We run feedback-control courses and want each student to have a palm-sized DC motor control kit: a motor with position sensing that turns a pointer, with its own controller. Today groups of eight share one bench rig.

1. Volume is 300 a year. Parts and labour should stay under 45 euros each. We are a small electronics workshop with no budget for moulds, and one assembler who has hand tools and no press.
2. It must fit in 70 mm long, 55 mm wide and 70 mm high without its lead, and weigh under 150 g.
3. One micro USB B lead brings power and data, at 5 V and no more than 2.5 W. Any plug that the standard allows must go fully home: grip up to 10.6 by 8.5 mm, shell 5.4 mm long.
4. The pointer turns endlessly both ways, with 6.4 mN m at stall from cold and at least 1,750 rpm unloaded. Position must be read to 0.3 degrees, without play in the drive.
5. The pointer is at least 35 mm across. In position exercises it must hold a 20 g weight stuck to its rim.
6. Students will hold the pointer still for minutes. In a 25 °C room nothing may be damaged, however long they do so.
7. The pointer must go on and come off by hand force for service, and must not slip at stall.
8. The unit stands loose on a desk, with its shaft either level or upright.
9. Students set a reference by hand, cut the motor's power while the processor runs on, and measure motor voltage and current with an ordinary meter.
10. It must accept a second motor of the same kind, fed from a 5 V, 1 A supply, and a pendulum sensor on a six-way flat cable of 1.0 mm pitch.
11. Fingers, dust and room light must be kept off the position sensor.

The designer's answer:

**What the loads come to**

The 20 g weight sets the lasting load. On a 39 mm pointer it asks for 0.02 × 9.81 × 19.5 = 3.8 mN m for as long as a student likes. The supply sets the other bound: 2.5 W at 5 V is 0.5 A for everything.

**Decisions**

1. **Drive the pointer directly.** A small gearmotor gives torque easily, but one degree of backlash in its gears would be more than three times the 0.3 degrees to be read. The disc therefore sits on the motor shaft, 1:1, in the motor's own two bronze bushes.

2. **Run a 24 V winding from 5 V.** The motor is a 365-size brushed can, 27.7 mm across and 32.6 mm long, with 12 ohms and 20 mN m per ampere.
   - Stall current: 4.65 V / 12.88 ohms in the loop = 0.36 A.
   - Stall torque: (0.36 − 0.04 idle) × 20 = 6.4 mN m.
   - Unloaded speed: (4.65 − 0.04 × 12.88) / 0.02 = 207 rad/s, about 1,970 rpm.
   - A 5 V winding in the same can would give about 20 × 5/24 = 4.2 mN m per ampere, from about 12 × (5/24)² = 0.5 ohms. Held still, it would draw over 3 A unless the bridge chopped the current, so the USB port would depend on that in every stall.

3. **Let it stall safely without a cut-out.** A cold stall puts 0.36² × 12 = 1.6 W into the winding. As the copper warms, the current falls to about 0.3 A and the torque to 0.26 × 20 = 5.2 mN m, still above 3.8. I estimate the can at 60 °C, to be tested. Five slots, 2 by 18 mm, let air in below the motor, and it leaves by the cable notch above.

4. **Read position on the motor's rear shaft.** A 334-line wheel with two channels gives 1,336 counts a turn, or 0.27 degrees. Motor and encoder are bought as one unit, which spares the assembler any alignment.

5. **Put the board on top of the motor.** Beside the housing, the 36.8 mm board would make the unit 82 mm wide, against 55. Upright behind it, the board and its parts add about 11 mm to 62.6 mm, which passes 70, and the unit could no longer stand on its rear. On top, the tallest part, a jumper, ends 59.9 mm over the table.

6. **Print the body in one piece.** A mould at an assumed 4,000 euros would cost 13 euros a unit over the first year, out of 45. Filament printing needs none. PETG is taken because PLA softens near the can's stalled temperature. Without its runners, pads and proud rear corners, the housing is 45.6 wide, 48 high and 48 long. It prints on its front face, so the motor room rises as a plain shaft without supports.

7. **Lift the board for the thickest plug.** Four 1 mm pads carry it. The grip of the standard's largest plug then clears the housing's edge chamfer by 0.1 mm. With the board straight on the housing, the grip would run into that chamfer. The pads and a 1.4 mm well leave 2.4 mm under the board, for solder tails clipped at 1.2 mm.

8. **Grip the shaft with printed springs.** A plain tight bore would be cut by the knurl and loosen at each refit; a set screw adds a part and unbalances the disc. Two jaws in the disc's rear face are spread 0.08 mm by a 2.4 mm knurl instead. I estimate that they hold 35 mN m and slide at 25 to 40 N, both to be tested. The shaft's tip stops on a floor in the disc, which sets a 4.6 mm gap to the housing. The motor's screw heads and washers take 2.6 mm of it.

9. **Give it two ways to stand.** Two runners, 30.4 mm apart, carry it with the shaft level. Its weight resists tipping with 1.23 N × 15.2 = 18.7 mN m, against about 0.43 × 20 = 8.6 in a reversal. For an upright shaft it stands on the rear rim, with the lid sunk 0.2 mm inside it.

10. **Close the rear with a lid that guards the encoder.** A 24 mm ring on the lid surrounds the 20 mm code wheel. Separate covers for wheel and housing would be one more piece to print and fit. The ring stands 0.5 mm off the encoder's parts and has windows for the sensor and the motor's socket, which alone would let in dust and light. A strip of black foam round its outside closes them. It is 2 mm thick and 9 mm wide, and the lid presses it to 8.2 mm against the encoder's board. It stays 3 mm clear of the code wheel and leaves the motor its cooling air.

11. **Put the lesson on the board.** An RP2040 processor and a DRV8833 dual bridge sit on FR4.
    - A side-adjust trimmer sets the reference.
    - A slide switch grounds the bridge's sleep pin, while the processor runs on.
    - One two-pin header lies across the motor. Another is in series with it, closed by a jumper that a meter replaces.
    - Shunts limit each bridge to 0.43 A. Two motors that reverse at once and 0.07 A of logic then take about 0.93 A from the outside supply.
    - A second motor socket and a six-way flat-cable socket wait for the additions.

12. **Keep the lead short and off the joint.** One six-core lead loops over the board's rear edge and drops through a 21.4 mm wide notch to the motor's socket, which points up. Nothing crosses to the disc, so it turns endlessly.

**Making**

- Housing: PETG, printed front face down, front wall solid; eight screw holes drilled.
- Disc: PETG, printed solid with the arrow up, so that every disc has the same inertia; shaft seat reamed to 2.32 mm.
- Rear lid: PETG, printed on its outer face; two holes drilled.
- Foam: bought self-adhesive strip, cut to length and notched for the motor's socket with a knife.
- Controller board: four-layer FR4, parts reflowed on both sides, leaded parts soldered.
- Bought: motor with encoder, lead with plugs, connectors, controls, screws and wave washers.

**Assembly, with a screwdriver**

1. Slide the motor in from the rear until its boss enters the front wall.
2. Drive two M2.5 × 6 screws from the front, on wave washers meant to keep them tight as the motor reverses and the wall creeps, which is to be tested. They reach 2.5 mm into the can.
3. Push the lead's larger plug down through the notch.
4. Lay the board on its pads and drive four 2 × 6 screws.
5. Plug in the lead's other end and fit the jumper.
6. Support the shaft's rear end and push the disc on up to its floor.
7. Stick the foam round the lid's ring, with its notch up, and fit the lid with two screws.

For service, the disc comes off to reach the motor screws, and the board to reach the motor's plug.

**Check against the brief**

1. Cost: not costed; parts and labour for 300 a year have to be priced against the 45 euros before release. Printing without moulds, a bought motor unit, and no gears or coupling serve it.
2. Size: met, 62.6 × 46.2 × 59.9 mm. Mass: met by estimate, 125 g.
3. Supply: a cold stall takes 0.43 A with the logic, or 2.2 W. A reversal reaches 0.50 A, with no margin; to be tested. Largest plug: clears by 0.1 mm on paper, which is within a print's scatter; to be tested.
4. Speed 1,970 rpm, 0.27 degrees a count, no gears: met by calculation. Torque: 6.4 mN m on paper at a full 5 V, with no margin for a weaker port; to be tested.
5. Pointer 39 mm: met. Weight: met by calculation with its centre at the rim, 3.8 against 5.2 mN m warm. It has to go on the disc's face and reach no more than 5 mm past the rim, or it strikes the table. It must come off before speed runs: at full speed it would pull with 0.02 × 0.0195 × 207² = 17 N. A forgotten weight could fly at someone or upset the 1.23 N unit, so before release the kit needs its own 20 g weight, with a hold that lets go at about 1 N, five times what it carries at rest. The weight then leaves at no more than √(1 × 0.0195 / 0.02) = 1 m/s, instead of 0.0195 × 207 = 4 m/s; the hold is to be tested. On a desk that grips, though, 1 N at the shaft's height gives 1 × 24.8 = 24.8 mN m against the 18.7 that resists tipping, so the unit rocks first: the hold has to let go at less, and the rocking is to be tested too. Safety with a forgotten weight is missed so far: the weight's shape, within those 5 mm, and the kind of hold have to be worked out, and the model has neither.
6. Endless stall: to be tested, also upright, where the vents and the notch lie at the sides. The motor has no thermal cut-out.
7. Hand fit and slip: to be tested. Refitting should be done with the lid off and the shaft supported, or the push goes through the motor's rear thrust washer. Pulling the disc off loads the front washer in any case.
8. Standing: met with the shaft level. Upright, a hard reversal may twist the light unit on a slick desk; to be tested.
9. Switch and meter points: met. Reference: the trimmer is 1 megohm, a weak source for the processor's analogue input, so its reading is to be tested. At mid-turn it is a source of 250 kilohms, which the input can pull well down; a trimmer of about 10 kilohms, or a buffer, has to go in and isn't in the model yet.
10. Second motor and pendulum: sockets met. Current: 0.93 A of 1 A when both motors reverse at once, which the spread of the bridge's current limit can use up; to be tested. The outside supply has to be soldered to open pads, or to a header in them.
11. Encoder guard: met for fingers, by the lid and its ring. The foam closes the ring's edge and windows. Some dust and light can still enter by the vents and the notch, and reach the code wheel through a 0.25 mm gap between the encoder's board and the motor's rear boss; to be tested.

design.py (build123d, millimetres) builds the pieces and their assembly, and ends with product, the parts list, where each made piece names the folder of its shop programs. Its other words: bodies: what moves as one, the first standing still; joins: how the copies of a body hold; joints: a tree, each at 0 in the pose drawn; holds_by: the pair that keeps a setting, or hand, or load; cables: drawn only; order: each copy with the way it comes from, and how far; show: about six seconds of the product at work; yearly: how many are made in a year; spec: the ratings, loads, sizes and flows of such a product; drives: what moves each axis; tools: tool points with their payload. Part 1 of 2:

FILE: design.py
"""MinSegMotor 2: a DC motor with an encoder in a printed block, an arrow disc on its shaft and the controller board on top."""

from math import degrees

from build123d import *


# Housing. Its origin is on the table, under the middle of the front face.
WIDTH, HEIGHT, LENGTH = 45.6, 48, 48
CHAMFER, BLEND = 2.4, 1.5  # front and long edges; the long chamfers run out in blends
RIM, RIM_CORNER = 2.6, 4.5  # rear rim that the unit stands on with its shaft upright
FOOT_X, FOOT_Z, FOOT_R = 16.1, 16.7, 7  # its four round corners stand a little proud of the sides
RUNNER_X, RUNNER_R, RUNNER_H = 15.2, 6.7, 0.8  # two round runners underneath
FRONT_WALL, WALL, TOP_WALL, ROOM_CORNER = 3, 2.8, 4.8, 9.3
POCKET_PLAY, POCKET_DEPTH, WEB = 0.3, 12, 1.8  # motor pocket, on four webs
NOTCH_W = 21.4  # cable notch in the top wall
NOTCH_L = 14.4  # it runs on under the sockets' solder tails
PAD_W, PAD_L, PAD_H, PAD_RAMP = 3.6, 3, 1, 0.8  # four pads under the board's corners lift a USB plug's grip clear of the housing
WELL_HALF, WELL_DIAGONAL, WELL_DEPTH = 17, 28.8, 1.4  # well for all solder tails, the open pad row and the parts under the board
VENTS, VENT_PITCH, VENT_W, VENT_L, VENT_Y = 5, 4, 2, 18, 25  # cooling air comes in between the runners and leaves by the notch
PILOT_D, PILOT_DEPTH = 1.6, 5.4  # for the board's and the lid's screws
BOSS_PLAY, SCREW_HOLE_D, LEAD_IN = 0.3, 2.7, 0.6  # motor face
AXIS_Z = RUNNER_H + HEIGHT / 2
TOP_Z = RUNNER_H + HEIGHT
BOARD_Z = TOP_Z + PAD_H
ROOM_W, ROOM_H, ROOM_DROP = WIDTH - 2 * WALL, HEIGHT - WALL - TOP_WALL, (TOP_WALL - WALL) / 2

# Rear lid, sunk in the rim. Its origin is on the shaft's axis, in its outer face; +z points into the housing.
LID_T, LID_SUNK, LID_PLAY, LID_CORNER, LID_EDGE = 1.8, 0.2, 0.2, 1.5, 0.3
LID_SCREW_INSET, LID_SCREW_HEAD_D, LID_SCREW_RIM = 3, 4, 0.2
SHROUD_BORE, SHROUD_WALL, SHROUD_GAP = 24, 1.2, 0.5  # ring round the code wheel, and its gap to the encoder's parts
FOAM_T, FOAM_GRIP = 2, 0.04  # foam strip round that ring, and how much it is under the ring
LID_Y = LENGTH - LID_SUNK
LID_SCREWS = [(side * (ROOM_W / 2 - LID_SCREW_INSET), side * (ROOM_H / 2 - LID_SCREW_INSET) - ROOM_DROP) for side in (-1, 1)]

# Disc
DISC_D, DISC_T, DISC_EDGE, DISC_GAP = 39, 10, 0.6, 4.6
ARROW_TAIL, ARROW_NECK, ARROW_TIP, ARROW_STEM_W, ARROW_HEAD_W = 9, 15.3, 18, 1, 3.2
ARROW_DEPTH = 6
DISC_HOLE_D = 2
SEAT_D, DISC_LEAD_IN, STOP_T, STOP_HOLE_D = 2.32, 0.4, 1.2, 1  # reamed seat, and the flat floor that the shaft's tip stops on
JAW_L, JAW_W, JAW_H, JAW_SHOULDER, JAW_SLIT = 12, 3.6, 3, 2.2, 1.2  # two spring jaws in the rear face
GABLE_W, GABLE_H = 10.4, 6.6  # the room that they flex in, with a roof that prints without support

# Motor, 365 size, with its encoder. Its origin is the middle of the can's face, the shaft points to +z.
SHAFT_D = 2.3
SHAFT_FRONT, SHAFT_REAR, SHAFT_CHAMFER = 15, 42, 0.15
KNURL_D, KNURL_L, KNURL_RIBS, KNURL_GROOVE, KNURL_PILOT = 2.4, 2, 12, 0.28, 4.6  # straight knurl behind a smooth tip
SEAT_DEPTH = SHAFT_FRONT - FRONT_WALL - DISC_GAP  # of the disc's seat; its floor sets the gap
CAN_D, CAN_L, CAN_WALL, CAN_FACE = 27.7, 32.6, 0.8, 1
BOSS_D, BOSS_H, BOSS_LIP = 10, 2, 0.6
MOTOR_SCREW_X, MOTOR_SCREW_D, MOTOR_SCREW_L, MOTOR_THREAD_L = 8, 2.5, 6, 3
MOTOR_SCREW_HEAD = (5, 2.1)  # ISO 7045
LOCK_D, LOCK_BORE, LOCK_T = 6, 2.7, 0.5  # DIN 137 wave washer, drawn flat
MAGNET_BORE, MAGNET_L, MAGNET_GAP = 19.4, 18, 9.8
STACK_D, STACK_L, STACK_MID, POLES = 18.6, 14, -14, 3
CORE_D, TOOTH_W, SHOE_T, SLOT_W = 6, 3.6, 1.4, 2
COIL_FROM, COIL_TO, COIL_T = 3.2, 6.4, 2.6
COMMUTATOR_D, COMMUTATOR_L, SLEEVE_D = 5.2, 4.4, 4.4
BUSH_D, BUSH_L, BUSH_PLAY = 8, 3.4, 0.04
WASHER_D, WASHER_T, END_PLAY = 5, 0.3, 0.2
CAP_T, CAP_SKIRT, CAP_BOSS_H, CAP_PAD = 1.5, 7.6, 1.2, 1
BRUSH_T, BRUSH_W, BRUSH_MID = 0.15, 3.2, -26.8
TERMINAL_X, TERMINAL_W, TERMINAL_T, TERMINAL_END = 9.4, 2.8, 0.4, -36
ENCODER_T, WHEEL_D, WHEEL_T, WHEEL_Z, HUB_D, HUB_L = 1.2, 20, 0.2, -40.5, 6, 5.6
SENSOR_W, SENSOR_L = 8, 5.4
CAN_BORE = CAN_D - 2 * CAN_WALL
FRONT_BUSH_Z, REAR_BUSH_Z = BOSS_H - BOSS_LIP - BUSH_L, -CAN_L - CAP_BOSS_H + BOSS_LIP
FRONT_WASHER_Z, REAR_WASHER_Z = FRONT_BUSH_Z - END_PLAY / 2 - WASHER_T, REAR_BUSH_Z + BUSH_L + END_PLAY / 2
COMMUTATOR_Z = REAR_WASHER_Z + WASHER_T
ENCODER_Z = -CAN_L - CAP_PAD - ENCODER_T  # the encoder board's outer face

# Drive, in ohms, volts, amperes, N m and degrees a second
MOTOR_OHMS, TORQUE_PER_AMP, IDLE_AMPS, LASTING_AMPS = 12, 0.02, 0.04, 0.3
VIN_VOLTS, BRIDGE_OHMS, SHUNT_OHMS, SENSE_OHMS = 4.65, 0.36, 0.47, 0.05
LOOP_OHMS = MOTOR_OHMS + BRIDGE_OHMS + SHUNT_OHMS + SENSE_OHMS
LASTING_TORQUE, STALL_TORQUE = (round((amps - IDLE_AMPS) * TORQUE_PER_AMP, 4) for amps in (LASTING_AMPS, VIN_VOLTS / LOOP_OHMS))
IDLE_SPEED = round(degrees((VIN_VOLTS - IDLE_AMPS * LOOP_OHMS) / TORQUE_PER_AMP), -2)

# JST PH, 2.0 mm, side entry, on the encoder board
WAYS = 6
PH_PITCH, PH_W, PH_L, PH_H, PH_WALL, PH_FLOOR, PH_PIN, PH_PLUG_L = 2, 13.9, 7.6, 4.8, 0.55, 2.6, 0.5, 6.85
PH_X, PH_Y = -2, 6  # from the shaft to the middle of the socket's closed end

# Controller board. Its origin is the middle of its underside.
BOARD_W, BOARD_L, BOARD_T, BOARD_R, BOARD_Y = 36.8, 36.4, 1.6, 0.5, 25
HOLE_PITCH, HOLE_D = 33, 2.2
BOARD_SCREW_D, BOARD_SCREW_HEAD_D, BOARD_SCREW_HEAD_H = 2, 3.5, 1.4
BOARD_SCREW_L = 6
PITCH, PIN_HOLE_D = 2.54, 1  # headers and the open pad row
PAD_ROW_AT = (7.6, -15.4)

# USB 2.0 micro-B receptacle, Amphenol 10118194-0001LF, mouth towards -y.
# The standard's largest plug (grip 10.6 x 8.5, shell 5.4 long) goes home without touching the housing.
USB_MOUTH_W, USB_MOUTH_H, USB_DEPTH, USB_SHEET, USB_PITCH = 6.9, 1.85, 3.5, 0.3, 0.65
USB_FRONT, USB_BACK, USB_LIP, USB_EDGE = -3.45, 1.55, 0.53, 2.75  # the flared lip hangs beyond the board's edge
USB_FRONT_PEG, USB_REAR_PEG = (3.5, -1.3), (2.5, 1.4)
USB_FRONT_SLOT, USB_REAR_SLOT = (1.15, 0.5), (0.85, 0.55)

# Places of the large parts on the board: x, y, turn
USB_AT = (USB_EDGE - BOARD_W / 2, -8.8, -90)
ZH_ROWS = (16.05, 12.5)  # motor 1 at the rear, motor 2 before it
MOTOR_SOCKETS_AT = [(-5.55, y, 180) for y in ZH_ROWS]
POWER_SOCKETS_AT = [(3.15, y, 180) for y in ZH_ROWS]
FLAT_SOCKET_AT = (9.3, 13.2, 90)
CURRENT_AT, VOLTAGE_AT = (-15.2, 4.9, 90), (-15.2, 11.4, 90)
TRIMMER_AT = (15, 6.9, -90)
SWITCH_AT = (15, -2.1, 90)
RESET_AT = (6.7, -2.8, 90)
CAPACITOR_AT = (3.2, 5.6, -90)

# JST ZH, 1.5 mm, top entry
ZH_PITCH, ZH_DEPTH, ZH_H, ZH_WALL, ZH_FLOOR, ZH_OFFSET = 1.5, 3.5, 4.5, 0.4, 1, -0.45
ZH_PIN_D, ZH_HOLE_D, ZH_PLUG_H = 0.5, 0.73, 5
PLUG_PLAY, PIN_GRIP = 0.05, 0.04  # round a plug in its socket; how much a contact or a moulding is under its pin
TAIL = BOARD_T + 1.2  # leads are clipped 1.2 under the board

# Flat-cable socket, 1.0 mm, upright
FLAT_PITCH, FLAT_W, FLAT_DEPTH, FLAT_H, FLAT_ROW, FLAT_HOLE_D = 1, 9, 3, 6, 0.8, 0.7
FLAT_STEP_W, FLAT_STEP_H = 0.8, 3.6  # shoulder along its inner side

# Pin header, 2.54 mm, and its jumper
HEADER_H, PIN_W, PIN_TOP = 2.5, 0.64, 8.5
JUMPER_W, JUMPER_T, JUMPER_H, JUMPER_BODY_H = 5, 2.5, 6, 4.2

# Trimmer, 6 mm, side adjust, knob towards +y
TRIMMER_W, TRIMMER_AXIS_H, TRIMMER_BACK, TRIMMER_FRONT, TRIMMER_LEG = 6.8, 4.6, -1.3, 1, 2.5
KNOB_D, KNOB_L, KNOB_STEM_D, TRIMMER_TURN = 6, 1.9, 2.2, 210

# Slide switch, two poles, and reset button
SWITCH_L, SWITCH_W, SWITCH_H, SWITCH_SHEET, SWITCH_PITCH, SWITCH_LEG = 9, 3.6, 3.5, 0.2, 2.5, 2
SLIDER_W, SLIDER_H, SWITCH_TRAVEL = 1.5, 2, 2
RESET_L, RESET_W, RESET_H, BUTTON_D, BUTTON_H, BUTTON_TRAVEL = 3.9, 2.9, 1.5, 1.7, 0.6, 0.2

# Bulk capacitor
CAPACITOR_D, CAPACITOR_H, CAPACITOR_BASE, CAPACITOR_SEAT = 6.3, 6, 6.6, 0.7

# Motor lead
WIRE_D, LOOP_RISE = 1.2, 1.9
BOW_Y, BOW_Z = 46.8, 48.6  # it bows out in the notch, which is its slack for plugging
LOOP_SPANS = [3.8, 4, 3.6, 5.2, 5.6, 3.8]  # of each core, over the board's rear edge
WIRE_COLOURS = ["#e0453c", "#f2c31b", "#2d4fb0", "#f0f0f0", "#17a088", "#1c1c1c"]

ON = (Align.CENTER, Align.CENTER, Align.MIN)
UNDER = (Align.CENTER, Align.CENTER, Align.MAX)
BOARD_HOLES = [(x * HOLE_PITCH / 2, y * HOLE_PITCH / 2) for y in (-1, 1) for x in (-1, 1)]
FLAT_PINS = [((k - (WAYS - 1) / 2) * FLAT_PITCH, FLAT_ROW * (-1) ** k) for k in range(WAYS)]
TRIMMER_PINS = [(-TRIMMER_LEG, 0), (0, -TRIMMER_LEG), (TRIMMER_LEG, 0)]


def row(count, pitch, y=0):
    return [((k - (count - 1) / 2) * pitch, y) for k in range(count)]


def pair(x, *rest):
    return [(-x, *rest), (x, *rest)]


def spot(at):
    return Location((at[0], at[1], 0), (0, 0, at[2]))


def across(y):
    """A section of the housing at y, centred on the shaft; its normal points to the front."""
    return Plane(origin=(0, y, AXIS_Z), x_dir=(1, 0, 0), z_dir=(0, -1, 0))


def room_outline(corner, play=0):
    """The section of the motor's room, about the shaft, with its corners cut off."""
    with BuildSketch() as section:
        with Locations((0, -ROOM_DROP)):
            Rectangle(ROOM_W - 2 * play, ROOM_H - 2 * play)
        chamfer(section.vertices(), corner)
    return section.sketch


# ---------------------------------------------------------------- made pieces


def make_housing():
    with BuildPart() as housing:
        with Locations((0, 0, RUNNER_H)):
            Box(WIDTH, LENGTH, HEIGHT, align=(Align.CENTER, Align.MIN, Align.MIN))
        chamfer(housing.edges().filter_by(Axis.Y) + housing.edges().group_by(Axis.Y)[0], CHAMFER)
        with BuildSketch(across(0)) as outline:
            Rectangle(WIDTH, HEIGHT)
            chamfer(outline.vertices(), CHAMFER)
            fillet(outline.vertices(), BLEND)
        extrude(amount=-LENGTH, mode=Mode.INTERSECT)

        # Rear rim
        with BuildSketch(mode=Mode.PRIVATE) as rim:
            Rectangle(WIDTH, HEIGHT)
            chamfer(rim.vertices(), RIM_CORNER)
        with BuildSketch(across(LENGTH)):
            Rectangle(WIDTH + 2, HEIGHT + 2)
            add(rim.sketch_local, mode=Mode.SUBTRACT)
        extrude(amount=RIM, mode=Mode.SUBTRACT)
        with BuildSketch(across(LENGTH)):
            with GridLocations(2 * FOOT_X, 2 * FOOT_Z, 2, 2):
                Circle(FOOT_R)
        extrude(amount=RIM)

        # Runners, chamfered like the front edge
        for x in (-RUNNER_X, RUNNER_X):
            with BuildSketch(Plane(origin=(x, 0, RUNNER_R))):
                Polygon((0, 0), (RUNNER_R - CHAMFER, 0), (RUNNER_R, CHAMFER), (RUNNER_R, LENGTH - RIM), (0, LENGTH - RIM), align=None)
            revolve(axis=Axis((x, 0, RUNNER_R), (0, 1, 0)))

        # Room for the motor, entered from the rear, and its vents
        with BuildSketch(across(LENGTH)):
            add(room_outline(ROOM_CORNER))
        extrude(amount=LENGTH - FRONT_WALL, mode=Mode.SUBTRACT)
        with BuildSketch(Plane.XY.offset(RUNNER_H)):
            with Locations(*row(VENTS, VENT_PITCH, VENT_Y)):
                SlotOverall(VENT_L, VENT_W, rotation=90)
        extrude(amount=WALL, mode=Mode.SUBTRACT)

        # Rebate for the lid, which lies on the room's four corners
        with BuildSketch(across(LENGTH)):
            add(room_outline(LID_CORNER))
        extrude(amount=LID_SUNK + LID_T, mode=Mode.SUBTRACT)
        with Locations(*[Location((x, LID_Y - LID_T, AXIS_Z + z), (-90, 0, 0)) for x, z in LID_SCREWS]):
            CounterSinkHole(PILOT_D / 2, BOARD_SCREW_D / 2 + 0.1, PILOT_DEPTH, 90)

        # Motor pocket
        pocket_r = CAN_D / 2 + POCKET_PLAY
        with BuildSketch(across(FRONT_WALL)):
            Circle(pocket_r + WEB)
            Rectangle(WIDTH - WALL, WEB)
            Rectangle(WEB, HEIGHT - WALL)
            Circle(pocket_r, mode=Mode.SUBTRACT)
        extrude(amount=-POCKET_DEPTH)
        with Locations(across(FRONT_WALL + POCKET_DEPTH)):
            Cone(pocket_r + LEAD_IN, pocket_r, LEAD_IN, align=ON, mode=Mode.SUBTRACT)

        # Face for a 365 motor: the boss centres it, two M2.5 screws hold it
        boss_r = (BOSS_D + BOSS_PLAY) / 2
        with BuildSketch(across(0)):
            Circle(boss_r)
            with Locations(*pair(MOTOR_SCREW_X, 0)):
                Circle(SCREW_HOLE_D / 2)
        extrude(amount=-FRONT_WALL, mode=Mode.SUBTRACT)
        with Locations(across(FRONT_WALL)):
            Cone(boss_r + LEAD_IN / 2, boss_r, LEAD_IN / 2, align=ON, mode=Mode.SUBTRACT)

        # Top wall: cable notch, well under the board, pads with their pilot holes
        with Locations((0, LENGTH, TOP_Z)):
            Box(NOTCH_W, NOTCH_L, TOP_WALL, align=(Align.CENTER, Align.MAX, Align.MAX), mode=Mode.SUBTRACT)
        with BuildSketch(Plane(origin=(0, BOARD_Y, TOP_Z))):
            RegularPolygon(WELL_DIAGONAL, 4)
            with Locations((0, -WELL_HALF)):
                Rectangle(2 * WELL_HALF, LENGTH, align=(Align.CENTER, Align.MIN), mode=Mode.INTERSECT)
        extrude(amount=-WELL_DEPTH, mode=Mode.SUBTRACT)
        for x, y in BOARD_HOLES:
            with BuildSketch(Plane(origin=(x, BOARD_Y + y, TOP_Z), x_dir=(0, 1, 0), z_dir=(1, 0, 0))):
                Polygon((-PAD_L / 2 - PAD_RAMP, 0), (PAD_L / 2, 0), (PAD_L / 2, PAD_H), (-PAD_L / 2, PAD_H), align=None)
            extrude(amount=PAD_W / 2, both=True)
        with Locations(*[(x, BOARD_Y + y, BOARD_Z) for x, y in BOARD_HOLES]):
            Hole(PILOT_D / 2, PILOT_DEPTH)
    return housing.part


def make_lid():
    """Keeps fingers, dust and light from the encoder"""
    shroud_top = LID_Y - (FRONT_WALL - ENCODER_Z) - SHROUD_GAP
    socket_top = shroud_top - PH_H
    with BuildPart() as lid:
        with BuildSketch():
            add(room_outline(LID_CORNER, LID_PLAY))
        extrude(amount=LID_T)
        chamfer(lid.edges().filter_by(Plane.XY), LID_EDGE)

        # Shroud, with a window for the socket above and one for the sensor below
        with BuildSketch(Plane.XY.offset(LID_T)):
            Circle(SHROUD_BORE / 2 + SHROUD_WALL)
            Circle(SHROUD_BORE / 2, mode=Mode.SUBTRACT)
            Rectangle(SENSOR_W + 2 * SHROUD_GAP, SHROUD_BORE, align=(Align.CENTER, Align.MAX), mode=Mode.SUBTRACT)
        extrude(amount=shroud_top - LID_T)
        with Locations((PH_X, 0, socket_top)):
            Box(PH_W + 2 * SHROUD_GAP, SHROUD_BORE, PH_H, align=(Align.CENTER, Align.MIN, Align.MIN), mode=Mode.SUBTRACT)

        with Locations(*[Location((x, y, 0), (180, 0, 0)) for x, y in LID_SCREWS]):
            CounterSinkHole(HOLE_D / 2, LID_SCREW_HEAD_D / 2 + LID_SCREW_RIM, counter_sink_angle=90)
    return lid.part


def make_foam():
    """Closes the shroud's edge and windows; drawn in the lid's place, as the lid presses it on the encoder's board."""
    top = LID_Y - (FRONT_WALL - ENCODER_Z)
    shroud_r = SHROUD_BORE / 2 + SHROUD_WALL
    with BuildPart() as foam:
        with BuildSketch(Plane.XY.offset(LID_T)):
            Circle(shroud_r + FOAM_T)
            Circle(shroud_r - FOAM_GRIP / 2, mode=Mode.SUBTRACT)
            # the sensor's corners reach a little beyond the shroud
            Rectangle(SENSOR_W + 2 * SHROUD_GAP, (WHEEL_D + SENSOR_L) / 2 + PLUG_PLAY, align=(Align.CENTER, Align.MAX), mode=Mode.SUBTRACT)
        extrude(amount=top - LID_T)
        with Locations((PH_X, 0, top - PH_H)):  # notch for the socket
            Box(PH_W + 2 * PLUG_PLAY, SHROUD_BORE, PH_H, align=(Align.CENTER, Align.MIN, Align.MIN), mode=Mode.SUBTRACT)
    return foam.part


def make_disc():
    with BuildPart() as disc:
        Cylinder(DISC_D / 2, DISC_T, align=ON)
        chamfer(disc.edges().filter_by(GeomType.CIRCLE), DISC_EDGE)
        with BuildSketch(Plane.XY.offset(DISC_T)):
            with Locations((0, (ARROW_TAIL + ARROW_NECK + ARROW_STEM_W) / 2)):
                SlotOverall(ARROW_NECK + ARROW_STEM_W - ARROW_TAIL, ARROW_STEM_W, rotation=90)
            Polygon((-ARROW_HEAD_W / 2, ARROW_NECK), (ARROW_HEAD_W / 2, ARROW_NECK), (0, ARROW_TIP), align=None)
        extrude(amount=-ARROW_DEPTH, mode=Mode.SUBTRACT)
        with Locations((0, 0, DISC_T)):
            Hole(DISC_HOLE_D / 2, DISC_T - SEAT_DEPTH - STOP_T)
            Hole(STOP_HOLE_D / 2)

        # Spring jaws, which bend along the layers. The knurl spreads them with 11 MPa in their roots and cuts nothing:
        # they carry 35 N mm, five times the stall torque, and the disc goes on and comes off with 25 to 40 N
        inner, outer, eaves = JAW_SLIT / 2, JAW_SLIT / 2 + JAW_W, GABLE_H - GABLE_W / 2
        with BuildSketch(Plane.YZ):
            Polygon((0, 0), (GABLE_W / 2, 0), (GABLE_W / 2, eaves), (0, GABLE_H), align=None)
            Polygon((inner, 0), (outer, 0), (outer, JAW_H - JAW_SHOULDER), (outer - JAW_SHOULDER, JAW_H), (inner, JAW_H), align=None, mode=Mode.SUBTRACT)
            mirror(about=Plane.YZ)
        extrude(amount=JAW_L / 2, both=True, mode=Mode.SUBTRACT)

        # Seat for the 2.3 mm motor shaft, whose smooth tip is guided beyond the jaws
        Cylinder(SEAT_D / 2, SEAT_DEPTH, align=ON, mode=Mode.SUBTRACT)
        Cone(SEAT_D / 2 + DISC_LEAD_IN, SEAT_D / 2, DISC_LEAD_IN, align=ON, mode=Mode.SUBTRACT)
    return disc.part


def make_board():
    leads = [(FLAT_SOCKET_AT, FLAT_PINS, FLAT_HOLE_D), (TRIMMER_AT, TRIMMER_PINS, PIN_HOLE_D), ((*PAD_ROW_AT, 0), row(4, PITCH), PIN_HOLE_D)]
    leads += [(at, row(WAYS, ZH_PITCH), ZH_HOLE_D) for at in MOTOR_SOCKETS_AT]
    leads += [(at, row(2, ZH_PITCH), ZH_HOLE_D) for at in POWER_SOCKETS_AT]
    leads += [(at, row(2, PITCH), PIN_HOLE_D) for at in (CURRENT_AT, VOLTAGE_AT)]
    with BuildPart() as board:
        with BuildSketch():
            RectangleRounded(BOARD_W, BOARD_L, BOARD_R)
            with Locations(*BOARD_HOLES):
                Circle(HOLE_D / 2, mode=Mode.SUBTRACT)
            for at, pins, d in leads:
                with Locations(spot(at)), Locations(*pins):
                    Circle(d / 2, mode=Mode.SUBTRACT)
            for peg, slot, turn in ((USB_FRONT_PEG, USB_FRONT_SLOT, 90), (USB_REAR_PEG, USB_REAR_SLOT, 0)):
                with Locations(spot(USB_AT)), Locations(*pair(*peg)):
                    SlotOverall(*slot, rotation=turn, mode=Mode.SUBTRACT)
        extrude(amount=BOARD_T)
    return board.part


# ---------------------------------------------------------------- screws


def pan_screw(d, length, head_d, head_h):
    """Pan head with a cross recess; the origin is the middle of the bearing face."""
    with BuildPart() as screw:
        with BuildSketch(Plane.XZ):
            with BuildLine():
                Polyline((0.3 * head_d, head_h), (0, head_h), (0, -length), (0.38 * d, -length), (d / 2, 0.12 * d - length), (d / 2, 0), (head_d / 2, 0), (head_d / 2, 0.4 * head_h))
                TangentArc((head_d / 2, 0.4 * head_h), (0.3 * head_d, head_h), tangent=(0, 1))
            make_face()
        revolve(axis=Axis.Z)
        for plane in (Plane.XZ, Plane.YZ):
            with BuildSketch(plane):
                Polygon((-0.1 * d, 0.15 * head_h), (0.1 * d, 0.15 * head_h), (0.55 * d, head_h), (-0.55 * d, head_h), align=None)
            extrude(amount=0.12 * d, both=True, mode=Mode.SUBTRACT)
    return screw.part


def make_board_screw():
    return pan_screw(BOARD_SCREW_D, BOARD_SCREW_L, BOARD_SCREW_HEAD_D, BOARD_SCREW_HEAD_H)


def make_lid_screw():
    """Countersunk head with a cross recess; the origin is the middle of its top."""
    r, head_r = BOARD_SCREW_D / 2, LID_SCREW_HEAD_D / 2
    neck = -LID_SCREW_RIM - (head_r - r)
    with BuildPart() as screw:
        with BuildSketch(Plane.XZ):
            Polygon((0, 0), (0, -BOARD_SCREW_L), (0.75 * r, -BOARD_SCREW_L), (r, 0.25 * r - BOARD_SCREW_L), (r, neck), (head_r, -LID_SCREW_RIM), (head_r, 0), align=None)
        revolve(axis=Axis.Z)
        for plane in (Plane.XZ, Plane.YZ):
            with BuildSketch(plane):
                Polygon((-0.2 * r, neck), (0.2 * r, neck), (1.1 * r, 0), (-1.1 * r, 0), align=None)
            extrude(amount=0.24 * r, both=True, mode=Mode.SUBTRACT)
    return screw.part


def make_motor_screw():
    return pan_screw(MOTOR_SCREW_D, MOTOR_SCREW_L, *MOTOR_SCREW_HEAD)


def make_lock_washer():
    return ring(LOCK_D, LOCK_BORE, 0, LOCK_T)


# ---------------------------------------------------------------- motor with encoder, bought as one unit


def ring(outer, inner, low, high):
    with BuildPart() as part:
        with BuildSketch(Plane.XY.offset(low)):
            Circle(outer / 2)
            Circle(inner / 2, mode=Mode.SUBTRACT)
        extrude(amount=high - low)
    return part.part


def make_motor_can():
    with BuildPart() as can:
        Cylinder(CAN_D / 2, CAN_L, align=UNDER)
        fillet(can.edges().group_by(Axis.Z)[-1], 1.2)
        Cylinder(BOSS_D / 2, BOSS_H, align=ON)
        chamfer(can.edges().group_by(Axis.Z)[-1], 0.3)
        with Locations((0, 0, -CAN_FACE)):
            Cylinder(CAN_BORE / 2, CAN_L, align=UNDER, mode=Mode.SUBTRACT)
        with Locations((0, 0, BOSS_H - BOSS_LIP)):
            Cylinder(BUSH_D / 2, BUSH_L, align=UNDER, mode=Mode.SUBTRACT)
        Hole(WASHER_D / 2)
        with Locations(*pair(MOTOR_SCREW_X, 0, 0)):  # drawn and tapped collars
            Cylinder(MOTOR_SCREW_D / 2 + 0.7, MOTOR_THREAD_L, align=UNDER)
            Hole(MOTOR_SCREW_D / 2, MOTOR_THREAD_L)
    return can.part


def make_magnet():
    with BuildPart() as magnet:
        add(ring(CAN_BORE, MAGNET_BORE, STACK_MID - MAGNET_L / 2, STACK_MID + MAGNET_L / 2))
        split(bisect_by=Plane.ZX.offset(MAGNET_GAP / 2))
    return magnet.part


def make_magnet_spring():
    wire = 0.8
    with BuildPart() as spring:
        with BuildSketch(Plane(origin=(MAGNET_BORE / 2 + 0.5, 0, STACK_MID), x_dir=(0, 1, 0), z_dir=(1, 0, 0))):
            RectangleRounded(MAGNET_GAP, MAGNET_L, 3)
            RectangleRounded(MAGNET_GAP - 2 * wire, MAGNET_L - 2 * wire, 3 - wire, mode=Mode.SUBTRACT)
            with Locations((0, -MAGNET_L / 2)):
                Rectangle(MAGNET_GAP, 6, mode=Mode.SUBTRACT)
        extrude(amount=wire)
    return spring.part


def make_bush():
    return ring(BUSH_D, SHAFT_D + BUSH_PLAY, 0, BUSH_L)


def terminal_section():
    with BuildSketch() as section:
        with Locations((TERMINAL_X, COMMUTATOR_D / 2)):
            Rectangle(TERMINAL_W, TERMINAL_T, align=(Align.CENTER, Align.MIN))
    return section.sketch


def make_end_cap():
    with BuildPart() as cap:
        add(ring(CAN_BORE, WASHER_D, -CAN_L, -CAN_L + CAP_T))
        add(ring(CAN_BORE, CAN_BORE - 2, -CAN_L, -CAN_L + CAP_SKIRT))
        add(ring(BOSS_D, WASHER_D, -CAN_L - CAP_BOSS_H, REAR_BUSH_Z + BUSH_L - 0.2))
        with Locations((0, 0, REAR_BUSH_Z)):
            Cylinder(BUSH_D / 2, BUSH_L, align=ON, mode=Mode.SUBTRACT)
        with PolarLocations(0, 2), Locations((TERMINAL_X, (COMMUTATOR_D + TERMINAL_T) / 2, -CAN_L - CAP_PAD)):  # brush posts
            Box(TERMINAL_W + 1.4, 2, CAP_PAD + CAP_T + 2, align=ON)
            Box(TERMINAL_W, TERMINAL_T, CAP_SKIRT, align=ON, mode=Mode.SUBTRACT)
    return cap.part


def make_brush():
    with BuildPart() as brush:
        with BuildSketch(Plane.XY.offset(TERMINAL_END)):
            add(terminal_section())
        extrude(amount=BRUSH_MID + BRUSH_W / 2 - TERMINAL_END)
        with Locations((-1.2, COMMUTATOR_D / 2, BRUSH_MID)):  # leaf with three fingers
            Box(TERMINAL_X + 1.2, BRUSH_T, BRUSH_W, align=(Align.MIN, Align.MIN, Align.CENTER))
            with Locations((0, 0, -BRUSH_W / 5), (0, 0, BRUSH_W / 5)):
                Box(7, BRUSH_T, BRUSH_W / 8, align=(Align.MIN, Align.MIN, Align.CENTER), mode=Mode.SUBTRACT)
    return brush.part


def make_motor_shaft():
    with BuildPart() as shaft:
        with Locations((0, 0, -SHAFT_REAR)):
            Cylinder(SHAFT_D / 2, SHAFT_REAR + SHAFT_FRONT, align=ON)
        chamfer(shaft.edges().filter_by(GeomType.CIRCLE), SHAFT_CHAMFER)
        with BuildSketch(Plane.XY.offset(SHAFT_FRONT - KNURL_PILOT)):
            Circle(KNURL_D / 2)
        extrude(amount=-KNURL_L)
        with BuildSketch(Plane.XY.offset(SHAFT_FRONT - KNURL_PILOT)):
            with PolarLocations(KNURL_D / 2, KNURL_RIBS):
                Rectangle(KNURL_GROOVE, KNURL_GROOVE, rotation=45)
        extrude(amount=-KNURL_L, mode=Mode.SUBTRACT)
    return shaft.part


def make_rotor_stack():
    with BuildPart() as stack:
        with BuildSketch(Plane.XY.offset(STACK_MID)):
            Circle(STACK_D / 2)
            Circle(STACK_D / 2 - SHOE_T, mode=Mode.SUBTRACT)
            with PolarLocations(STACK_D / 2, POLES, start_angle=180 / POLES):
                Rectangle(4 * SHOE_T, SLOT_W, mode=Mode.SUBTRACT)
            with PolarLocations(0, POLES):
                Rectangle((STACK_D - SHOE_T) / 2, TOOTH_W, align=(Align.MIN, Align.CENTER))
            Circle(CORE_D / 2)
            Circle(SHAFT_D / 2, mode=Mode.SUBTRACT)
        extrude(amount=STACK_L / 2, both=True)
    return stack.part


def make_rotor_coil():
    with BuildPart() as coil:
        with BuildSketch(Plane(origin=(COIL_FROM, 0, STACK_MID), x_dir=(0, 1, 0), z_dir=(1, 0, 0))):
            RectangleRounded(TOOTH_W + 2 * COIL_T, STACK_L + 2 * COIL_T, COIL_T + 0.8)
            Rectangle(TOOTH_W, STACK_L, mode=Mode.SUBTRACT)
        extrude(amount=COIL_TO - COIL_FROM)
    return coil.part


def make_rotor_spacer():
    return ring(SLEEVE_D, SHAFT_D, STACK_MID + STACK_L / 2, FRONT_WASHER_Z)


def make_commutator_core():
    flange_z = COMMUTATOR_Z + COMMUTATOR_L
    with BuildPart() as core:
        add(ring(SLEEVE_D, SHAFT_D, COMMUTATOR_Z, STACK_MID - STACK_L / 2))
        add(ring(CORE_D + 1, SHAFT_D, flange_z, flange_z + 0.8))
    return core.part


def make_commutator_bar():
    span = 360 / POLES - 8
    with BuildPart() as bar:
        with BuildSketch(Plane.XZ):
            with Locations((SLEEVE_D / 2, COMMUTATOR_Z)):
                Rectangle((COMMUTATOR_D - SLEEVE_D) / 2, COMMUTATOR_L, align=Align.MIN)
        revolve(axis=Axis.Z, revolution_arc=span)
    return bar.part


def make_thrust_washer():
    return ring(WASHER_D, SHAFT_D, 0, WASHER_T)


def make_code_wheel():
    with BuildPart() as wheel:
        add(ring(WHEEL_D, SHAFT_D, WHEEL_Z - WHEEL_T / 2, WHEEL_Z + WHEEL_T / 2))
        add(ring(HUB_D, SHAFT_D, WHEEL_Z - 1, WHEEL_Z - 1 + HUB_L))
    return wheel.part


def make_encoder_board():
    with BuildPart() as board:
        with BuildSketch(Plane.XY.offset(ENCODER_Z)):
            Circle(CAN_D / 2)
            with Locations((PH_X, 0)):
                RectangleRounded(PH_W + 2, CAN_D / 2, 1, align=(Align.CENTER, Align.MIN))
            Circle(BOSS_D / 2 + 0.25, mode=Mode.SUBTRACT)
            with PolarLocations(0, 2):
                add(terminal_section(), mode=Mode.SUBTRACT)
        extrude(amount=ENCODER_T)
    return board.part


def make_encoder_sensor():
    with BuildPart() as sensor:
        with Locations((0, -WHEEL_D / 2, ENCODER_Z)):
            Box(SENSOR_W, SENSOR_L, ENCODER_Z - WHEEL_Z + 2.1, align=UNDER)
        with Locations((0, 0, WHEEL_Z)):  # the slot that the wheel's rim runs through
            Box(WHEEL_D, WHEEL_D + 1.2, 1.2, mode=Mode.SUBTRACT)
    return sensor.part


def make_encoder_socket():
    """JST S6B-PH, its mouth towards +z."""
    with BuildPart() as socket:
        Box(PH_W, PH_H, PH_L, align=ON)
        with Locations((0, 0, PH_FLOOR)):
            Box(PH_W - 2 * PH_WALL, PH_H - 2 * PH_WALL, PH_L, align=ON, mode=Mode.SUBTRACT)
            with Locations(*row(WAYS, PH_PITCH)):
                Box(PH_PIN, PH_PIN, 3.4, align=ON)
        with Locations((0, PH_H / 2, PH_FLOOR)):  # keyway
            Box(4 * PH_PITCH, 2 * PH_WALL, PH_L, align=ON, mode=Mode.SUBTRACT)
    return socket.part


# ---------------------------------------------------------------- plugs of the motor lead


def make_motor_plug():
    """JST PHR-6; it stands on the floor of its socket."""
    grip_z = PH_L - PH_FLOOR
    with BuildPart() as plug:
        Box(PH_W - 2 * PH_WALL - 2 * PLUG_PLAY, PH_H - 2 * PH_WALL - 2 * PLUG_PLAY, grip_z, align=ON)
        chamfer(plug.edges().group_by(Axis.Z)[0], 0.3)
        with Locations((0, 0, grip_z)):
            Box(PH_W, PH_H - 0.6, PH_PLUG_L - grip_z, align=ON)
        with Locations((0, 0, 0.6)):  # key
            Box(4 * PH_PITCH - 2 * PLUG_PLAY, PH_H / 2 - 0.3, grip_z, align=(Align.CENTER, Align.MIN, Align.MIN))
        with Locations(*row(WAYS, PH_PITCH)):
            Box(PH_PIN - PIN_GRIP, PH_PIN - PIN_GRIP, 3.8, align=ON, mode=Mode.SUBTRACT)
    return plug.part


def make_board_plug():
    """JST ZHR-6; it stands on the floor of its socket."""
    wide, grip_z = (WAYS + 1) * ZH_PITCH, ZH_H - ZH_FLOOR
    with BuildPart() as plug:
        with Locations((0, ZH_OFFSET, 0)):
            Box(wide - 2 * ZH_WALL - 2 * PLUG_PLAY, ZH_DEPTH - 2 * ZH_WALL - 2 * PLUG_PLAY, grip_z, align=ON)
        chamfer(plug.edges().group_by(Axis.Z)[0], 0.3)
        with Locations((0, ZH_OFFSET / 2, grip_z)):
            Box(wide, ZH_DEPTH - 2 * ZH_WALL, ZH_PLUG_H - grip_z, align=ON)
        with Locations((0, 0, 0.6)):  # key
            Box(wide - 0.1, 0.7, grip_z, align=ON)
        with Locations(*row(WAYS, ZH_PITCH)):
            Cylinder((ZH_PIN_D - PIN_GRIP) / 2, grip_z, align=ON, mode=Mode.SUBTRACT)
            with Locations((0, 0, ZH_PLUG_H)):  # mouths of the crimp chambers
                Box(1.2, 1.7, 0.5, align=UNDER, mode=Mode.SUBTRACT)
    return plug.part


# ---------------------------------------------------------------- large parts on the board; z = 0 is the board's top


def zh_pins(ways):
    with BuildPart() as pins:
        with Locations((0, 0, -TAIL)), Locations(*row(ways, ZH_PITCH)):
            Cylinder(ZH_PIN_D / 2, TAIL + ZH_H - 0.7, align=ON)
    return pins.part


def zh_socket(ways):
    wide = (ways + 1) * ZH_PITCH
    with BuildPart() as socket:
        with Locations((0, ZH_OFFSET, 0)):
            Box(wide, ZH_DEPTH, ZH_H, align=ON)
        with Locations((0, ZH_OFFSET, ZH_FLOOR)):
            Box(wide - 2 * ZH_WALL, ZH_DEPTH - 2 * ZH_WALL, ZH_H, align=ON, mode=Mode.SUBTRACT)
        with Locations((0, 0, ZH_FLOOR + 0.5)):  # keyways: slots in the six-way socket's end walls, grooves in the two-way one's
            Box(wide if ways == WAYS else wide - ZH_WALL, 0.8, ZH_H, align=ON, mode=Mode.SUBTRACT)
        add(zh_pins(ways), mode=Mode.SUBTRACT)
    return socket.part


def make_motor_socket():
    return zh_socket(WAYS)


def make_motor_socket_pins():
    return zh_pins(WAYS)


def make_power_socket():
    return zh_socket(2)


def make_power_socket_pins():
    return zh_pins(2)


def make_flat_socket_contacts():
    with BuildPart() as contacts:
        for x, y in FLAT_PINS:
            with Locations((x, y, -TAIL)):
                Box(0.3, 0.4, TAIL + 1, align=ON)
            with Locations((x, 0, 0.6)):
                Box(0.3, 2 * FLAT_ROW + 0.4, 0.4, align=ON)
            with Locations((x, -0.4, 0.6)):
                Box(0.3, 0.9, FLAT_H - 0.9, align=ON)
    return contacts.part


def make_flat_socket():
    with BuildPart() as socket:
        Box(FLAT_W, FLAT_DEPTH, FLAT_H, align=ON)
        with Locations((0, FLAT_DEPTH / 2, 0)):
            Box(FLAT_W, FLAT_STEP_W, FLAT_STEP_H, align=(Align.CENTER, Align.MIN, Align.MIN))
        with Locations((0, 0, FLAT_H)):
            Box(FLAT_W - 1, FLAT_DEPTH - 0.9, 0.6, align=UNDER, mode=Mode.SUBTRACT)
            with Locations((0, 0.3, 0)):  # slot for a 1.0 mm flat cable, six ways
                Box((WAYS + 1) * FLAT_PITCH + 0.1, 0.5, FLAT_H - 2, align=UNDER, mode=Mode.SUBTRACT)
        add(make_flat_socket_contacts(), mode=Mode.SUBTRACT)
    return socket.part


def usb_section(grow):
    """The micro-B mouth, grown all round."""
    w, low, high = USB_MOUTH_W / 2 + grow, USB_SHEET - grow, USB_SHEET + USB_MOUTH_H + grow
    with BuildSketch() as section:
        Polygon((-w + 0.75, low), (w - 0.75, low), (w, low + 0.75), (w, high), (-w, high), (-w, low + 0.75), align=None)
        fillet(section.vertices(), 0.25 + grow)
    return section.sketch


def make_usb_shell():
    top = USB_MOUTH_H + 2 * USB_SHEET
    with BuildPart() as shell:
        with BuildSketch(Plane.XZ.offset(-USB_BACK)):
            add(usb_section(USB_SHEET))
            add(usb_section(0), mode=Mode.SUBTRACT)
        extrude(amount=USB_BACK - USB_FRONT)
        with BuildSketch(Plane.YZ):  # upper lip, flared
            Polygon((USB_FRONT - USB_LIP, top), (USB_FRONT, top - USB_SHEET), (USB_FRONT, top), (USB_FRONT - USB_LIP, top + USB_SHEET), align=None)
        extrude(amount=3.1, both=True)
        with BuildSketch(Plane.YZ):  # lower lip
            Polygon((USB_FRONT - USB_LIP, -USB_SHEET), (USB_FRONT - 0.25, 0), (USB_FRONT, 0), (USB_FRONT, USB_SHEET), (USB_FRONT - 0.25, USB_SHEET), (USB_FRONT - USB_LIP, 0), align=None)
        extrude(amount=2.5, both=True)
        with Locations(*pair(2.3, -1.8, top)):  # latch windows
            Box(0.7, 1.3, USB_SHEET, align=UNDER, mode=Mode.SUBTRACT)
        with Locations(*pair(1.5, USB_BACK, top)):
            Box(1.2, 1.8, USB_SHEET, align=UNDER, mode=Mode.SUBTRACT)
        with Locations(*pair(USB_MOUTH_W / 2 + USB_SHEET / 2, USB_FRONT_PEG[1], -1)):
            Box(USB_SHEET, 0.6, 2.3, align=ON)
        with Locations(*pair(*USB_REAR_PEG, -1)):
            Box(0.6, USB_SHEET, 1.1, align=ON)
        with Locations((0, USB_BACK, 0)), Locations(*row(5, USB_PITCH)):  # solder tails
            Box(0.25, 0.8, 0.15, align=ON)
    return shell.part


def make_usb_insert():
    with BuildPart() as insert:
        with BuildSketch(Plane.XZ.offset(-USB_BACK)):
            add(usb_section(0))
        extrude(amount=USB_BACK - USB_FRONT - USB_DEPTH)
        with Locations((0, USB_BACK, USB_SHEET + USB_MOUTH_H - 0.6)):  # tongue
            Box(5, 4.2, 0.6, align=(Align.CENTER, Align.MAX, Align.CENTER))
    return insert.part


def make_header_pin():
    with BuildPart() as pin:
        with Locations((0, 0, -TAIL)):
            Box(PIN_W, PIN_W, TAIL + PIN_TOP, align=ON)
        chamfer(pin.edges().group_by(Axis.Z)[0] + pin.edges().group_by(Axis.Z)[-1], 0.18)
    return pin.part


def make_header():
    with BuildPart() as header:
        with BuildSketch():
            Rectangle(2 * PITCH, PITCH)
            with GridLocations(PITCH, PITCH, 3, 2):  # notches where the strip snaps
                Rectangle(0.55, 0.55, rotation=45, mode=Mode.SUBTRACT)
            with Locations(*row(2, PITCH)):
                Rectangle(PIN_W - PIN_GRIP, PIN_W - PIN_GRIP, mode=Mode.SUBTRACT)
        extrude(amount=HEADER_H)
    return header.part


def make_jumper_contact():
    with BuildPart() as contact:
        with Locations(*row(2, PITCH)):
            Box(PIN_W + 0.4, PIN_W + 0.4, JUMPER_BODY_H, align=ON)
            Box(PIN_W - PIN_GRIP, PIN_W - PIN_GRIP, JUMPER_BODY_H, align=ON, mode=Mode.SUBTRACT)
        with Locations((0, PIN_W / 2, JUMPER_BODY_H - 0.5)):  # bridge, bare for a probe
            Box(PITCH - PIN_W, 0.2, 1.4, align=(Align.CENTER, Align.MIN, Align.MIN))
    return contact.part


def make_jumper():
    with BuildPart() as jumper:
        Box(JUMPER_W, JUMPER_T, JUMPER_H, align=ON)
        fillet(jumper.edges().filter_by(Axis.Z), 0.25)
        with Locations(*pair(JUMPER_W / 2, 0, JUMPER_BODY_H)):  # finger grooves
            Box(0.8, JUMPER_T, 0.9, align=ON, mode=Mode.SUBTRACT)
        with Locations((0, 0, JUMPER_BODY_H)):  # open top
            Box(1.4, JUMPER_T, JUMPER_H, align=ON, mode=Mode.SUBTRACT)
            Box(PITCH + PIN_W + 0.4, PIN_W + 0.4, JUMPER_H, align=ON, mode=Mode.SUBTRACT)
        with Locations(*row(2, PITCH)):
            Box(PIN_W + 0.4, PIN_W + 0.4, JUMPER_H, align=ON, mode=Mode.SUBTRACT)
        add(make_jumper_contact(), mode=Mode.SUBTRACT)
    return jumper.part


def trimmer_plane(y):
    """Across the knob's axis; its normal points along the knob."""
    return Plane(origin=(0, y, TRIMMER_AXIS_H), x_dir=(-1, 0, 0), z_dir=(0, 1, 0))


def make_trimmer_metal():
    sheet = 0.3
    with BuildPart() as metal:
        with BuildSketch(trimmer_plane(TRIMMER_BACK)):  # wiper plate
            Circle(2)
            Rectangle(1.8, TRIMMER_AXIS_H - 1.2, align=(Align.CENTER, Align.MAX))
            Rectangle(2.2, 3, align=(Align.CENTER, Align.MIN))
            with Locations((0, 1.7)):
                Rectangle(4.2, 0.8)
            Circle(KNOB_STEM_D / 2 + 0.2, mode=Mode.SUBTRACT)
        extrude(amount=-sheet)
        with Locations((0, TRIMMER_BACK, 1.2)):
            Box(1.8, TRIMMER_LEG + TRIMMER_BACK + sheet / 2, sheet, align=(Align.CENTER, Align.MAX, Align.MIN))
        with Locations((0, 0, -TAIL)), Locations(*TRIMMER_PINS):
            Box(0.8, sheet, TAIL + 1.4, align=ON)
        with Locations(*TRIMMER_PINS):  # shoulders that stand on the board
            Box(1.4, sheet, 1.4, align=ON)
    return metal.part


def make_trimmer():
    with BuildPart() as body:
        with BuildSketch(trimmer_plane(TRIMMER_BACK)) as outline:
            with Locations((0, -0.2)):
                Rectangle(TRIMMER_W, TRIMMER_W + 0.6)
            fillet(outline.vertices().group_by(Axis.Y)[-1], 2.6)
            Circle(KNOB_STEM_D / 2 + 0.03, mode=Mode.SUBTRACT)
        extrude(amount=TRIMMER_FRONT - TRIMMER_BACK)
        add(make_trimmer_metal(), mode=Mode.SUBTRACT)
    return body.part


def make_trimmer_knob():
    with BuildPart() as knob:
        with Locations(trimmer_plane(TRIMMER_FRONT + 0.05)):
            Cylinder(KNOB_D / 2, KNOB_L, align=ON)
            chamfer(knob.edges().filter_by(GeomType.CIRCLE).sort_by(Axis.Y)[-1], 0.3)
            Cylinder(KNOB_STEM_D / 2, TRIMMER_FRONT - TRIMMER_BACK, align=UNDER)
            with PolarLocations(KNOB_D / 2 - 0.2, 2, start_angle=-115, angular_range=100):  # two lugs on the rim
                Cylinder(0.5, KNOB_L, align=ON)
        with BuildSketch(trimmer_plane(TRIMMER_FRONT + 0.05 + KNOB_L)):  # cross for a driver
            Rectangle(4.6, 0.8)
            Rectangle(0.8, 4.6)
        extrude(amount=-1.2, mode=Mode.SUBTRACT)
    return knob.part


def make_switch_frame():
    with BuildPart() as frame:
        with Locations((0, 0, SWITCH_H)):
            Box(SWITCH_L, SWITCH_W, SWITCH_SHEET, align=UNDER)
            Box(SLIDER_W + SWITCH_TRAVEL, SLIDER_W + 0.1, SWITCH_SHEET, align=UNDER, mode=Mode.SUBTRACT)
            with GridLocations(SWITCH_L - 3, SWITCH_W, 2, 2):  # notches at its edges
                Box(0.8, 0.8, SWITCH_SHEET, align=UNDER, mode=Mode.SUBTRACT)
        with Locations(*pair((SWITCH_L - SWITCH_SHEET) / 2, 0, SWITCH_H)):  # folded ends with their claws
            Box(SWITCH_SHEET, SWITCH_W / 2, SWITCH_H - 0.6, align=UNDER)
            with Locations((0, 0, 1.6 - SWITCH_H)):
                Box(SWITCH_SHEET, SWITCH_W, 1, align=UNDER)
    return frame.part


def make_switch_legs():
    with BuildPart() as legs:
        for side in (-1, 1):
            with Locations(*row(3, SWITCH_PITCH, side * SWITCH_LEG)):
                Box(0.6, 1.2, 0.3, align=ON)
    return legs.part


def make_switch():
    with BuildPart() as body:
        Box(SWITCH_L - 2 * SWITCH_SHEET, SWITCH_W, SWITCH_H - SWITCH_SHEET, align=ON)
        with Locations((0, 0, SWITCH_H - SWITCH_SHEET)):
            Box(SLIDER_W + 2 * SWITCH_TRAVEL + 2.4, SWITCH_W - 1, 1.6, align=UNDER, mode=Mode.SUBTRACT)
        add(make_switch_legs(), mode=Mode.SUBTRACT)
    return body.part


def make_switch_slider():
    with BuildPart() as slider:
        with Locations((0, 0, SWITCH_H - SWITCH_SHEET - 0.05)):
            Box(SLIDER_W + SWITCH_TRAVEL + 2.2, SWITCH_W - 1.1, 1.5, align=UNDER)
            Box(SLIDER_W, SLIDER_W, SLIDER_H + SWITCH_SHEET, align=ON)
        chamfer(slider.edges().group_by(Axis.Z)[-1], 0.15)
    return slider.part


def make_reset_cover():
    with BuildPart() as cover:
        with BuildSketch(Plane.XY.offset(RESET_H)):
            RectangleRounded(RESET_L, RESET_W, 0.3)
            Circle(BUTTON_D / 2 + 0.05, mode=Mode.SUBTRACT)
            with GridLocations(RESET_L, RESET_W - 1.3, 2, 2):  # notches that the body is staked in
                Circle(0.3, mode=Mode.SUBTRACT)
        extrude(amount=-0.15)
        with Locations(*pair(RESET_L / 2 + 0.075, 0, 0)):  # folded ends
            Box(0.15, 1, RESET_H, align=ON)
        with Locations(*pair(RESET_L / 2 + 0.3, 0, 0)):  # solder tabs
            Box(0.6, 1.3, 0.3, align=ON)
    return cover.part


def make_reset():
    with BuildPart() as body:
        Box(RESET_L, RESET_W, RESET_H - 0.15, align=ON)
        with Locations((0, 0, RESET_H - 0.45 - BUTTON_TRAVEL)):
            Cylinder(BUTTON_D / 2 + 0.35, RESET_H, align=ON, mode=Mode.SUBTRACT)
    return body.part


def make_reset_button():
    with BuildPart() as button:
        with Locations((0, 0, RESET_H - 0.15)):
            Cylinder(BUTTON_D / 2 + 0.3, 0.3, align=UNDER)
            Cylinder(BUTTON_D / 2, BUTTON_H + 0.15, align=ON)
        fillet(button.edges().group_by(Axis.Z)[-1], 0.25)
    return button.part


def make_capacitor():
    with BuildPart() as can:
        with Locations((0, 0, CAPACITOR_SEAT)):
            Cylinder(CAPACITOR_D / 2, CAPACITOR_H - CAPACITOR_SEAT, align=ON)
        fillet(can.edges().filter_by(GeomType.CIRCLE), 0.35)
        with Locations((0, 0, 2)):  # rolled bead that holds the seal
            Torus(CAPACITOR_D / 2 + 0.25, 0.5, mode=Mode.SUBTRACT)
    return can.part


def make_capacitor_lead():
    with BuildPart() as lead:
        with Locations((1, 0, 0)):
            Box(3, 0.7, 0.25, align=(Align.MIN, Align.CENTER, Align.MIN))
            Box(0.4, 0.7, CAPACITOR_SEAT - 0.2, align=(Align.MIN, Align.CENTER, Align.MIN))
    return lead.part


def make_capacitor_base():
    with BuildPart() as base:
        with BuildSketch() as outline:
            Rectangle(CAPACITOR_BASE, CAPACITOR_BASE)
            chamfer(outline.vertices().group_by(Axis.X)[0], 1.1)  # the plus side
        extrude(amount=1.8)
        with Locations((0, 0, CAPACITOR_SEAT)):
            Cylinder(CAPACITOR_D / 2 + 0.3, CAPACITOR_H, align=ON, mode=Mode.SUBTRACT)
        with PolarLocations(0, 2):
            add(make_capacitor_lead(), mode=Mode.SUBTRACT)
    return base.part


# ---------------------------------------------------------------- places

MOTOR = Location((0, FRONT_WALL, AXIS_Z), (90, 0, 0))  # its socket points up into the notch
LID = Location((0, LID_Y, AXIS_Z), (90, 0, 0))
ENCODER_SOCKET = MOTOR * Location((PH_X, PH_Y, ENCODER_Z - PH_H / 2), (-90, 0, 0))

def on_board(at, z=0):
    return Location((0, BOARD_Y, BOARD_Z + BOARD_T + z)) * spot(at)


def point(place, x=0, y=0, z=0):
    return list((place * Pos(x, y, z)).position)


def wire(k):
    """Core k of the motor lead: up from the board plug, over the board's edge, and down through the notch into the motor plug."""
    start = point(on_board(MOTOR_SOCKETS_AT[0], ZH_FLOOR), *row(WAYS, ZH_PITCH)[k], ZH_PLUG_H - 0.5)
    end = point(ENCODER_SOCKET, *row(WAYS, PH_PITCH)[-1 - k], PH_FLOOR + PH_PLUG_L)
    x, y, z = start
    span = LOOP_SPANS[k]
    way = [(start, [0, 0, 1]), ([x, y + span / 2, z + LOOP_RISE], [0, 1, 0]), ([x, y + span, z - 0.5], [0, 0, -1])]
    way += [([x + (end[0] - x) / 4, BOW_Y, BOW_Z], [0, 0, -1]), (end, [0, 0, -1])]
    return {"d": WIRE_D, "finish": f"{WIRE_COLOURS[k]} plastic", "through": [["base", p, d] for p, d in way]}


if __name__ == "__main__":
    board_screw, lid_screw, motor_screw, lock_washer = make_board_screw(), make_lid_screw(), make_motor_screw(), make_lock_washer()
    magnet, bush, brush, coil, bar, washer = make_magnet(), make_bush(), make_brush(), make_rotor_coil(), make_commutator_bar(), make_thrust_washer()
    motor_socket, motor_pins, power_socket, power_pins = make_motor_socket(), make_motor_socket_pins(), make_power_socket(), make_power_socket_pins()
    header, header_pin, capacitor_lead = make_header(), make_header_pin(), make_capacitor_lead()
    assembly = Compound(children=[
        Location((0, 0, 0)) * make_housing(),  # Housing-1
        Location((0, -DISC_GAP, AXIS_Z), (90, 0, 0)) * make_disc(),  # Disc-1
        Location((0, BOARD_Y, BOARD_Z)) * make_board(),  # Controller board-1
        LID * make_lid(),  # Rear lid-1
        LID * make_foam(),  # Foam strip-1
        *[LID * Location((x, y, 0), (180, 0, 0)) * lid_screw for x, y in LID_SCREWS],  # Lid screw
        *[on_board((x, y, 20 + 35 * k)) * board_screw for k, (x, y) in enumerate(BOARD_HOLES)],  # Board screw
        *[Location(at, (90, 0, 0)) * motor_screw for at in pair(MOTOR_SCREW_X, -LOCK_T, AXIS_Z)],  # Motor screw
        *[Location(at, (90, 0, 0)) * lock_washer for at in pair(MOTOR_SCREW_X, 0, AXIS_Z)],  # Lock washer
        MOTOR * make_motor_can(),  # Motor can-1
        *[MOTOR * Rot(0, 0, a) * magnet for a in (0, 180)],  # Motor magnet
        MOTOR * make_magnet_spring(),  # Magnet spring-1
        *[MOTOR * Pos(0, 0, z) * bush for z in (FRONT_BUSH_Z, REAR_BUSH_Z)],  # Motor bush
        MOTOR * make_end_cap(),  # Motor end cap-1
        *[MOTOR * Rot(0, 0, a) * brush for a in (0, 180)],  # Motor brush
        MOTOR * make_motor_shaft(),  # Motor shaft-1
        MOTOR * make_rotor_stack(),  # Rotor stack-1
        *[MOTOR * Rot(0, 0, 360 / POLES * k) * coil for k in range(POLES)],  # Rotor coil
        MOTOR * make_rotor_spacer(),  # Rotor spacer-1
        MOTOR * make_commutator_core(),  # Commutator core-1
        *[MOTOR * Rot(0, 0, 360 / POLES * k) * bar for k in range(POLES)],  # Commutator bar
        *[MOTOR * Pos(0, 0, z) * washer for z in (FRONT_WASHER_Z, REAR_WASHER_Z)],  # Thrust washer
        MOTOR * make_code_wheel(),  # Code wheel-1
        MOTOR * make_encoder_board(),  # Encoder board-1
        MOTOR * make_encoder_sensor(),  # Encoder sensor-1
        ENCODER_SOCKET * make_encoder_socket(),  # Encoder socket-1
        ENCODER_SOCKET * Pos(0, 0, PH_FLOOR) * make_motor_plug(),  # Motor plug-1
        on_board(MOTOR_SOCKETS_AT[0], ZH_FLOOR) * make_board_plug(),  # Board plug-1
        *[on_board(at) * motor_socket for at in MOTOR_SOCKETS_AT],  # Motor socket
        *[on_board(at) * motor_pins for at in MOTOR_SOCKETS_AT],  # Motor socket pins
        *[on_board(at) * power_socket for at in POWER_SOCKETS_AT],  # Power socket
        *[on_board(at) * power_pins for at in POWER_SOCKETS_AT],  # Power socket pins
        on_board(FLAT_SOCKET_AT) * make_flat_socket(),  # Flat cable socket-1
        on_board(FLAT_SOCKET_AT) * make_flat_socket_contacts(),  # Flat cable contacts-1
        on_board(USB_AT) * make_usb_shell(),  # USB socket-1
        on_board(USB_AT) * make_usb_insert(),  # USB insert-1
        *[on_board(at) * header for at in (CURRENT_AT, VOLTAGE_AT)],  # Header
        *[on_board(at) * Pos(*p) * header_pin for at in (CURRENT_AT, VOLTAGE_AT) for p in row(2, PITCH)],  # Header pin
        on_board(CURRENT_AT, HEADER_H) * make_jumper(),  # Jumper-1
        on_board(CURRENT_AT, HEADER_H) * make_jumper_contact(),  # Jumper contact-1
        on_board(TRIMMER_AT) * make_trimmer(),  # Trimmer-1
        on_board(TRIMMER_AT) * make_trimmer_metal(),  # Trimmer legs-1
        on_board(TRIMMER_AT) * make_trimmer_knob(),  # Trimmer knob-1
        on_board(SWITCH_AT) * make_switch(),  # Enable switch-1
        on_board(SWITCH_AT) * make_switch_frame(),  # Switch frame-1
        on_board(SWITCH_AT) * make_switch_legs(),  # Switch legs-1
        on_board(SWITCH_AT) * Pos(-SWITCH_TRAVEL / 2, 0, 0) * make_switch_slider(),  # Switch slider-1
        on_board(RESET_AT) * make_reset(),  # Reset switch-1
        on_board(RESET_AT) * make_reset_cover(),  # Reset cover-1
        on_board(RESET_AT) * make_reset_button(),  # Reset button-1
        on_board(CAPACITOR_AT) * make_capacitor(),  # Bulk capacitor-1
        on_board(CAPACITOR_AT) * make_capacitor_base(),  # Capacitor base-1
        *[on_board(CAPACITOR_AT) * Rot(0, 0, a) * capacitor_lead for a in (0, 180)],  # Capacitor lead
    ])


def unit(name, parts):
    """The pieces of one bought unit: material, finish and grams of each."""
    return {piece: {"bought": name, "material": material, "finish": finish, "grams": grams} for piece, (material, finish, grams) in parts.items()}


def copies(piece, count):
    return [f"{piece}-{k + 1}" for k in range(count)]


BLACK, WHITE, TIN = "#1a1a1c plastic", "#f2f0ea plastic", "#d4d4d0 steel"
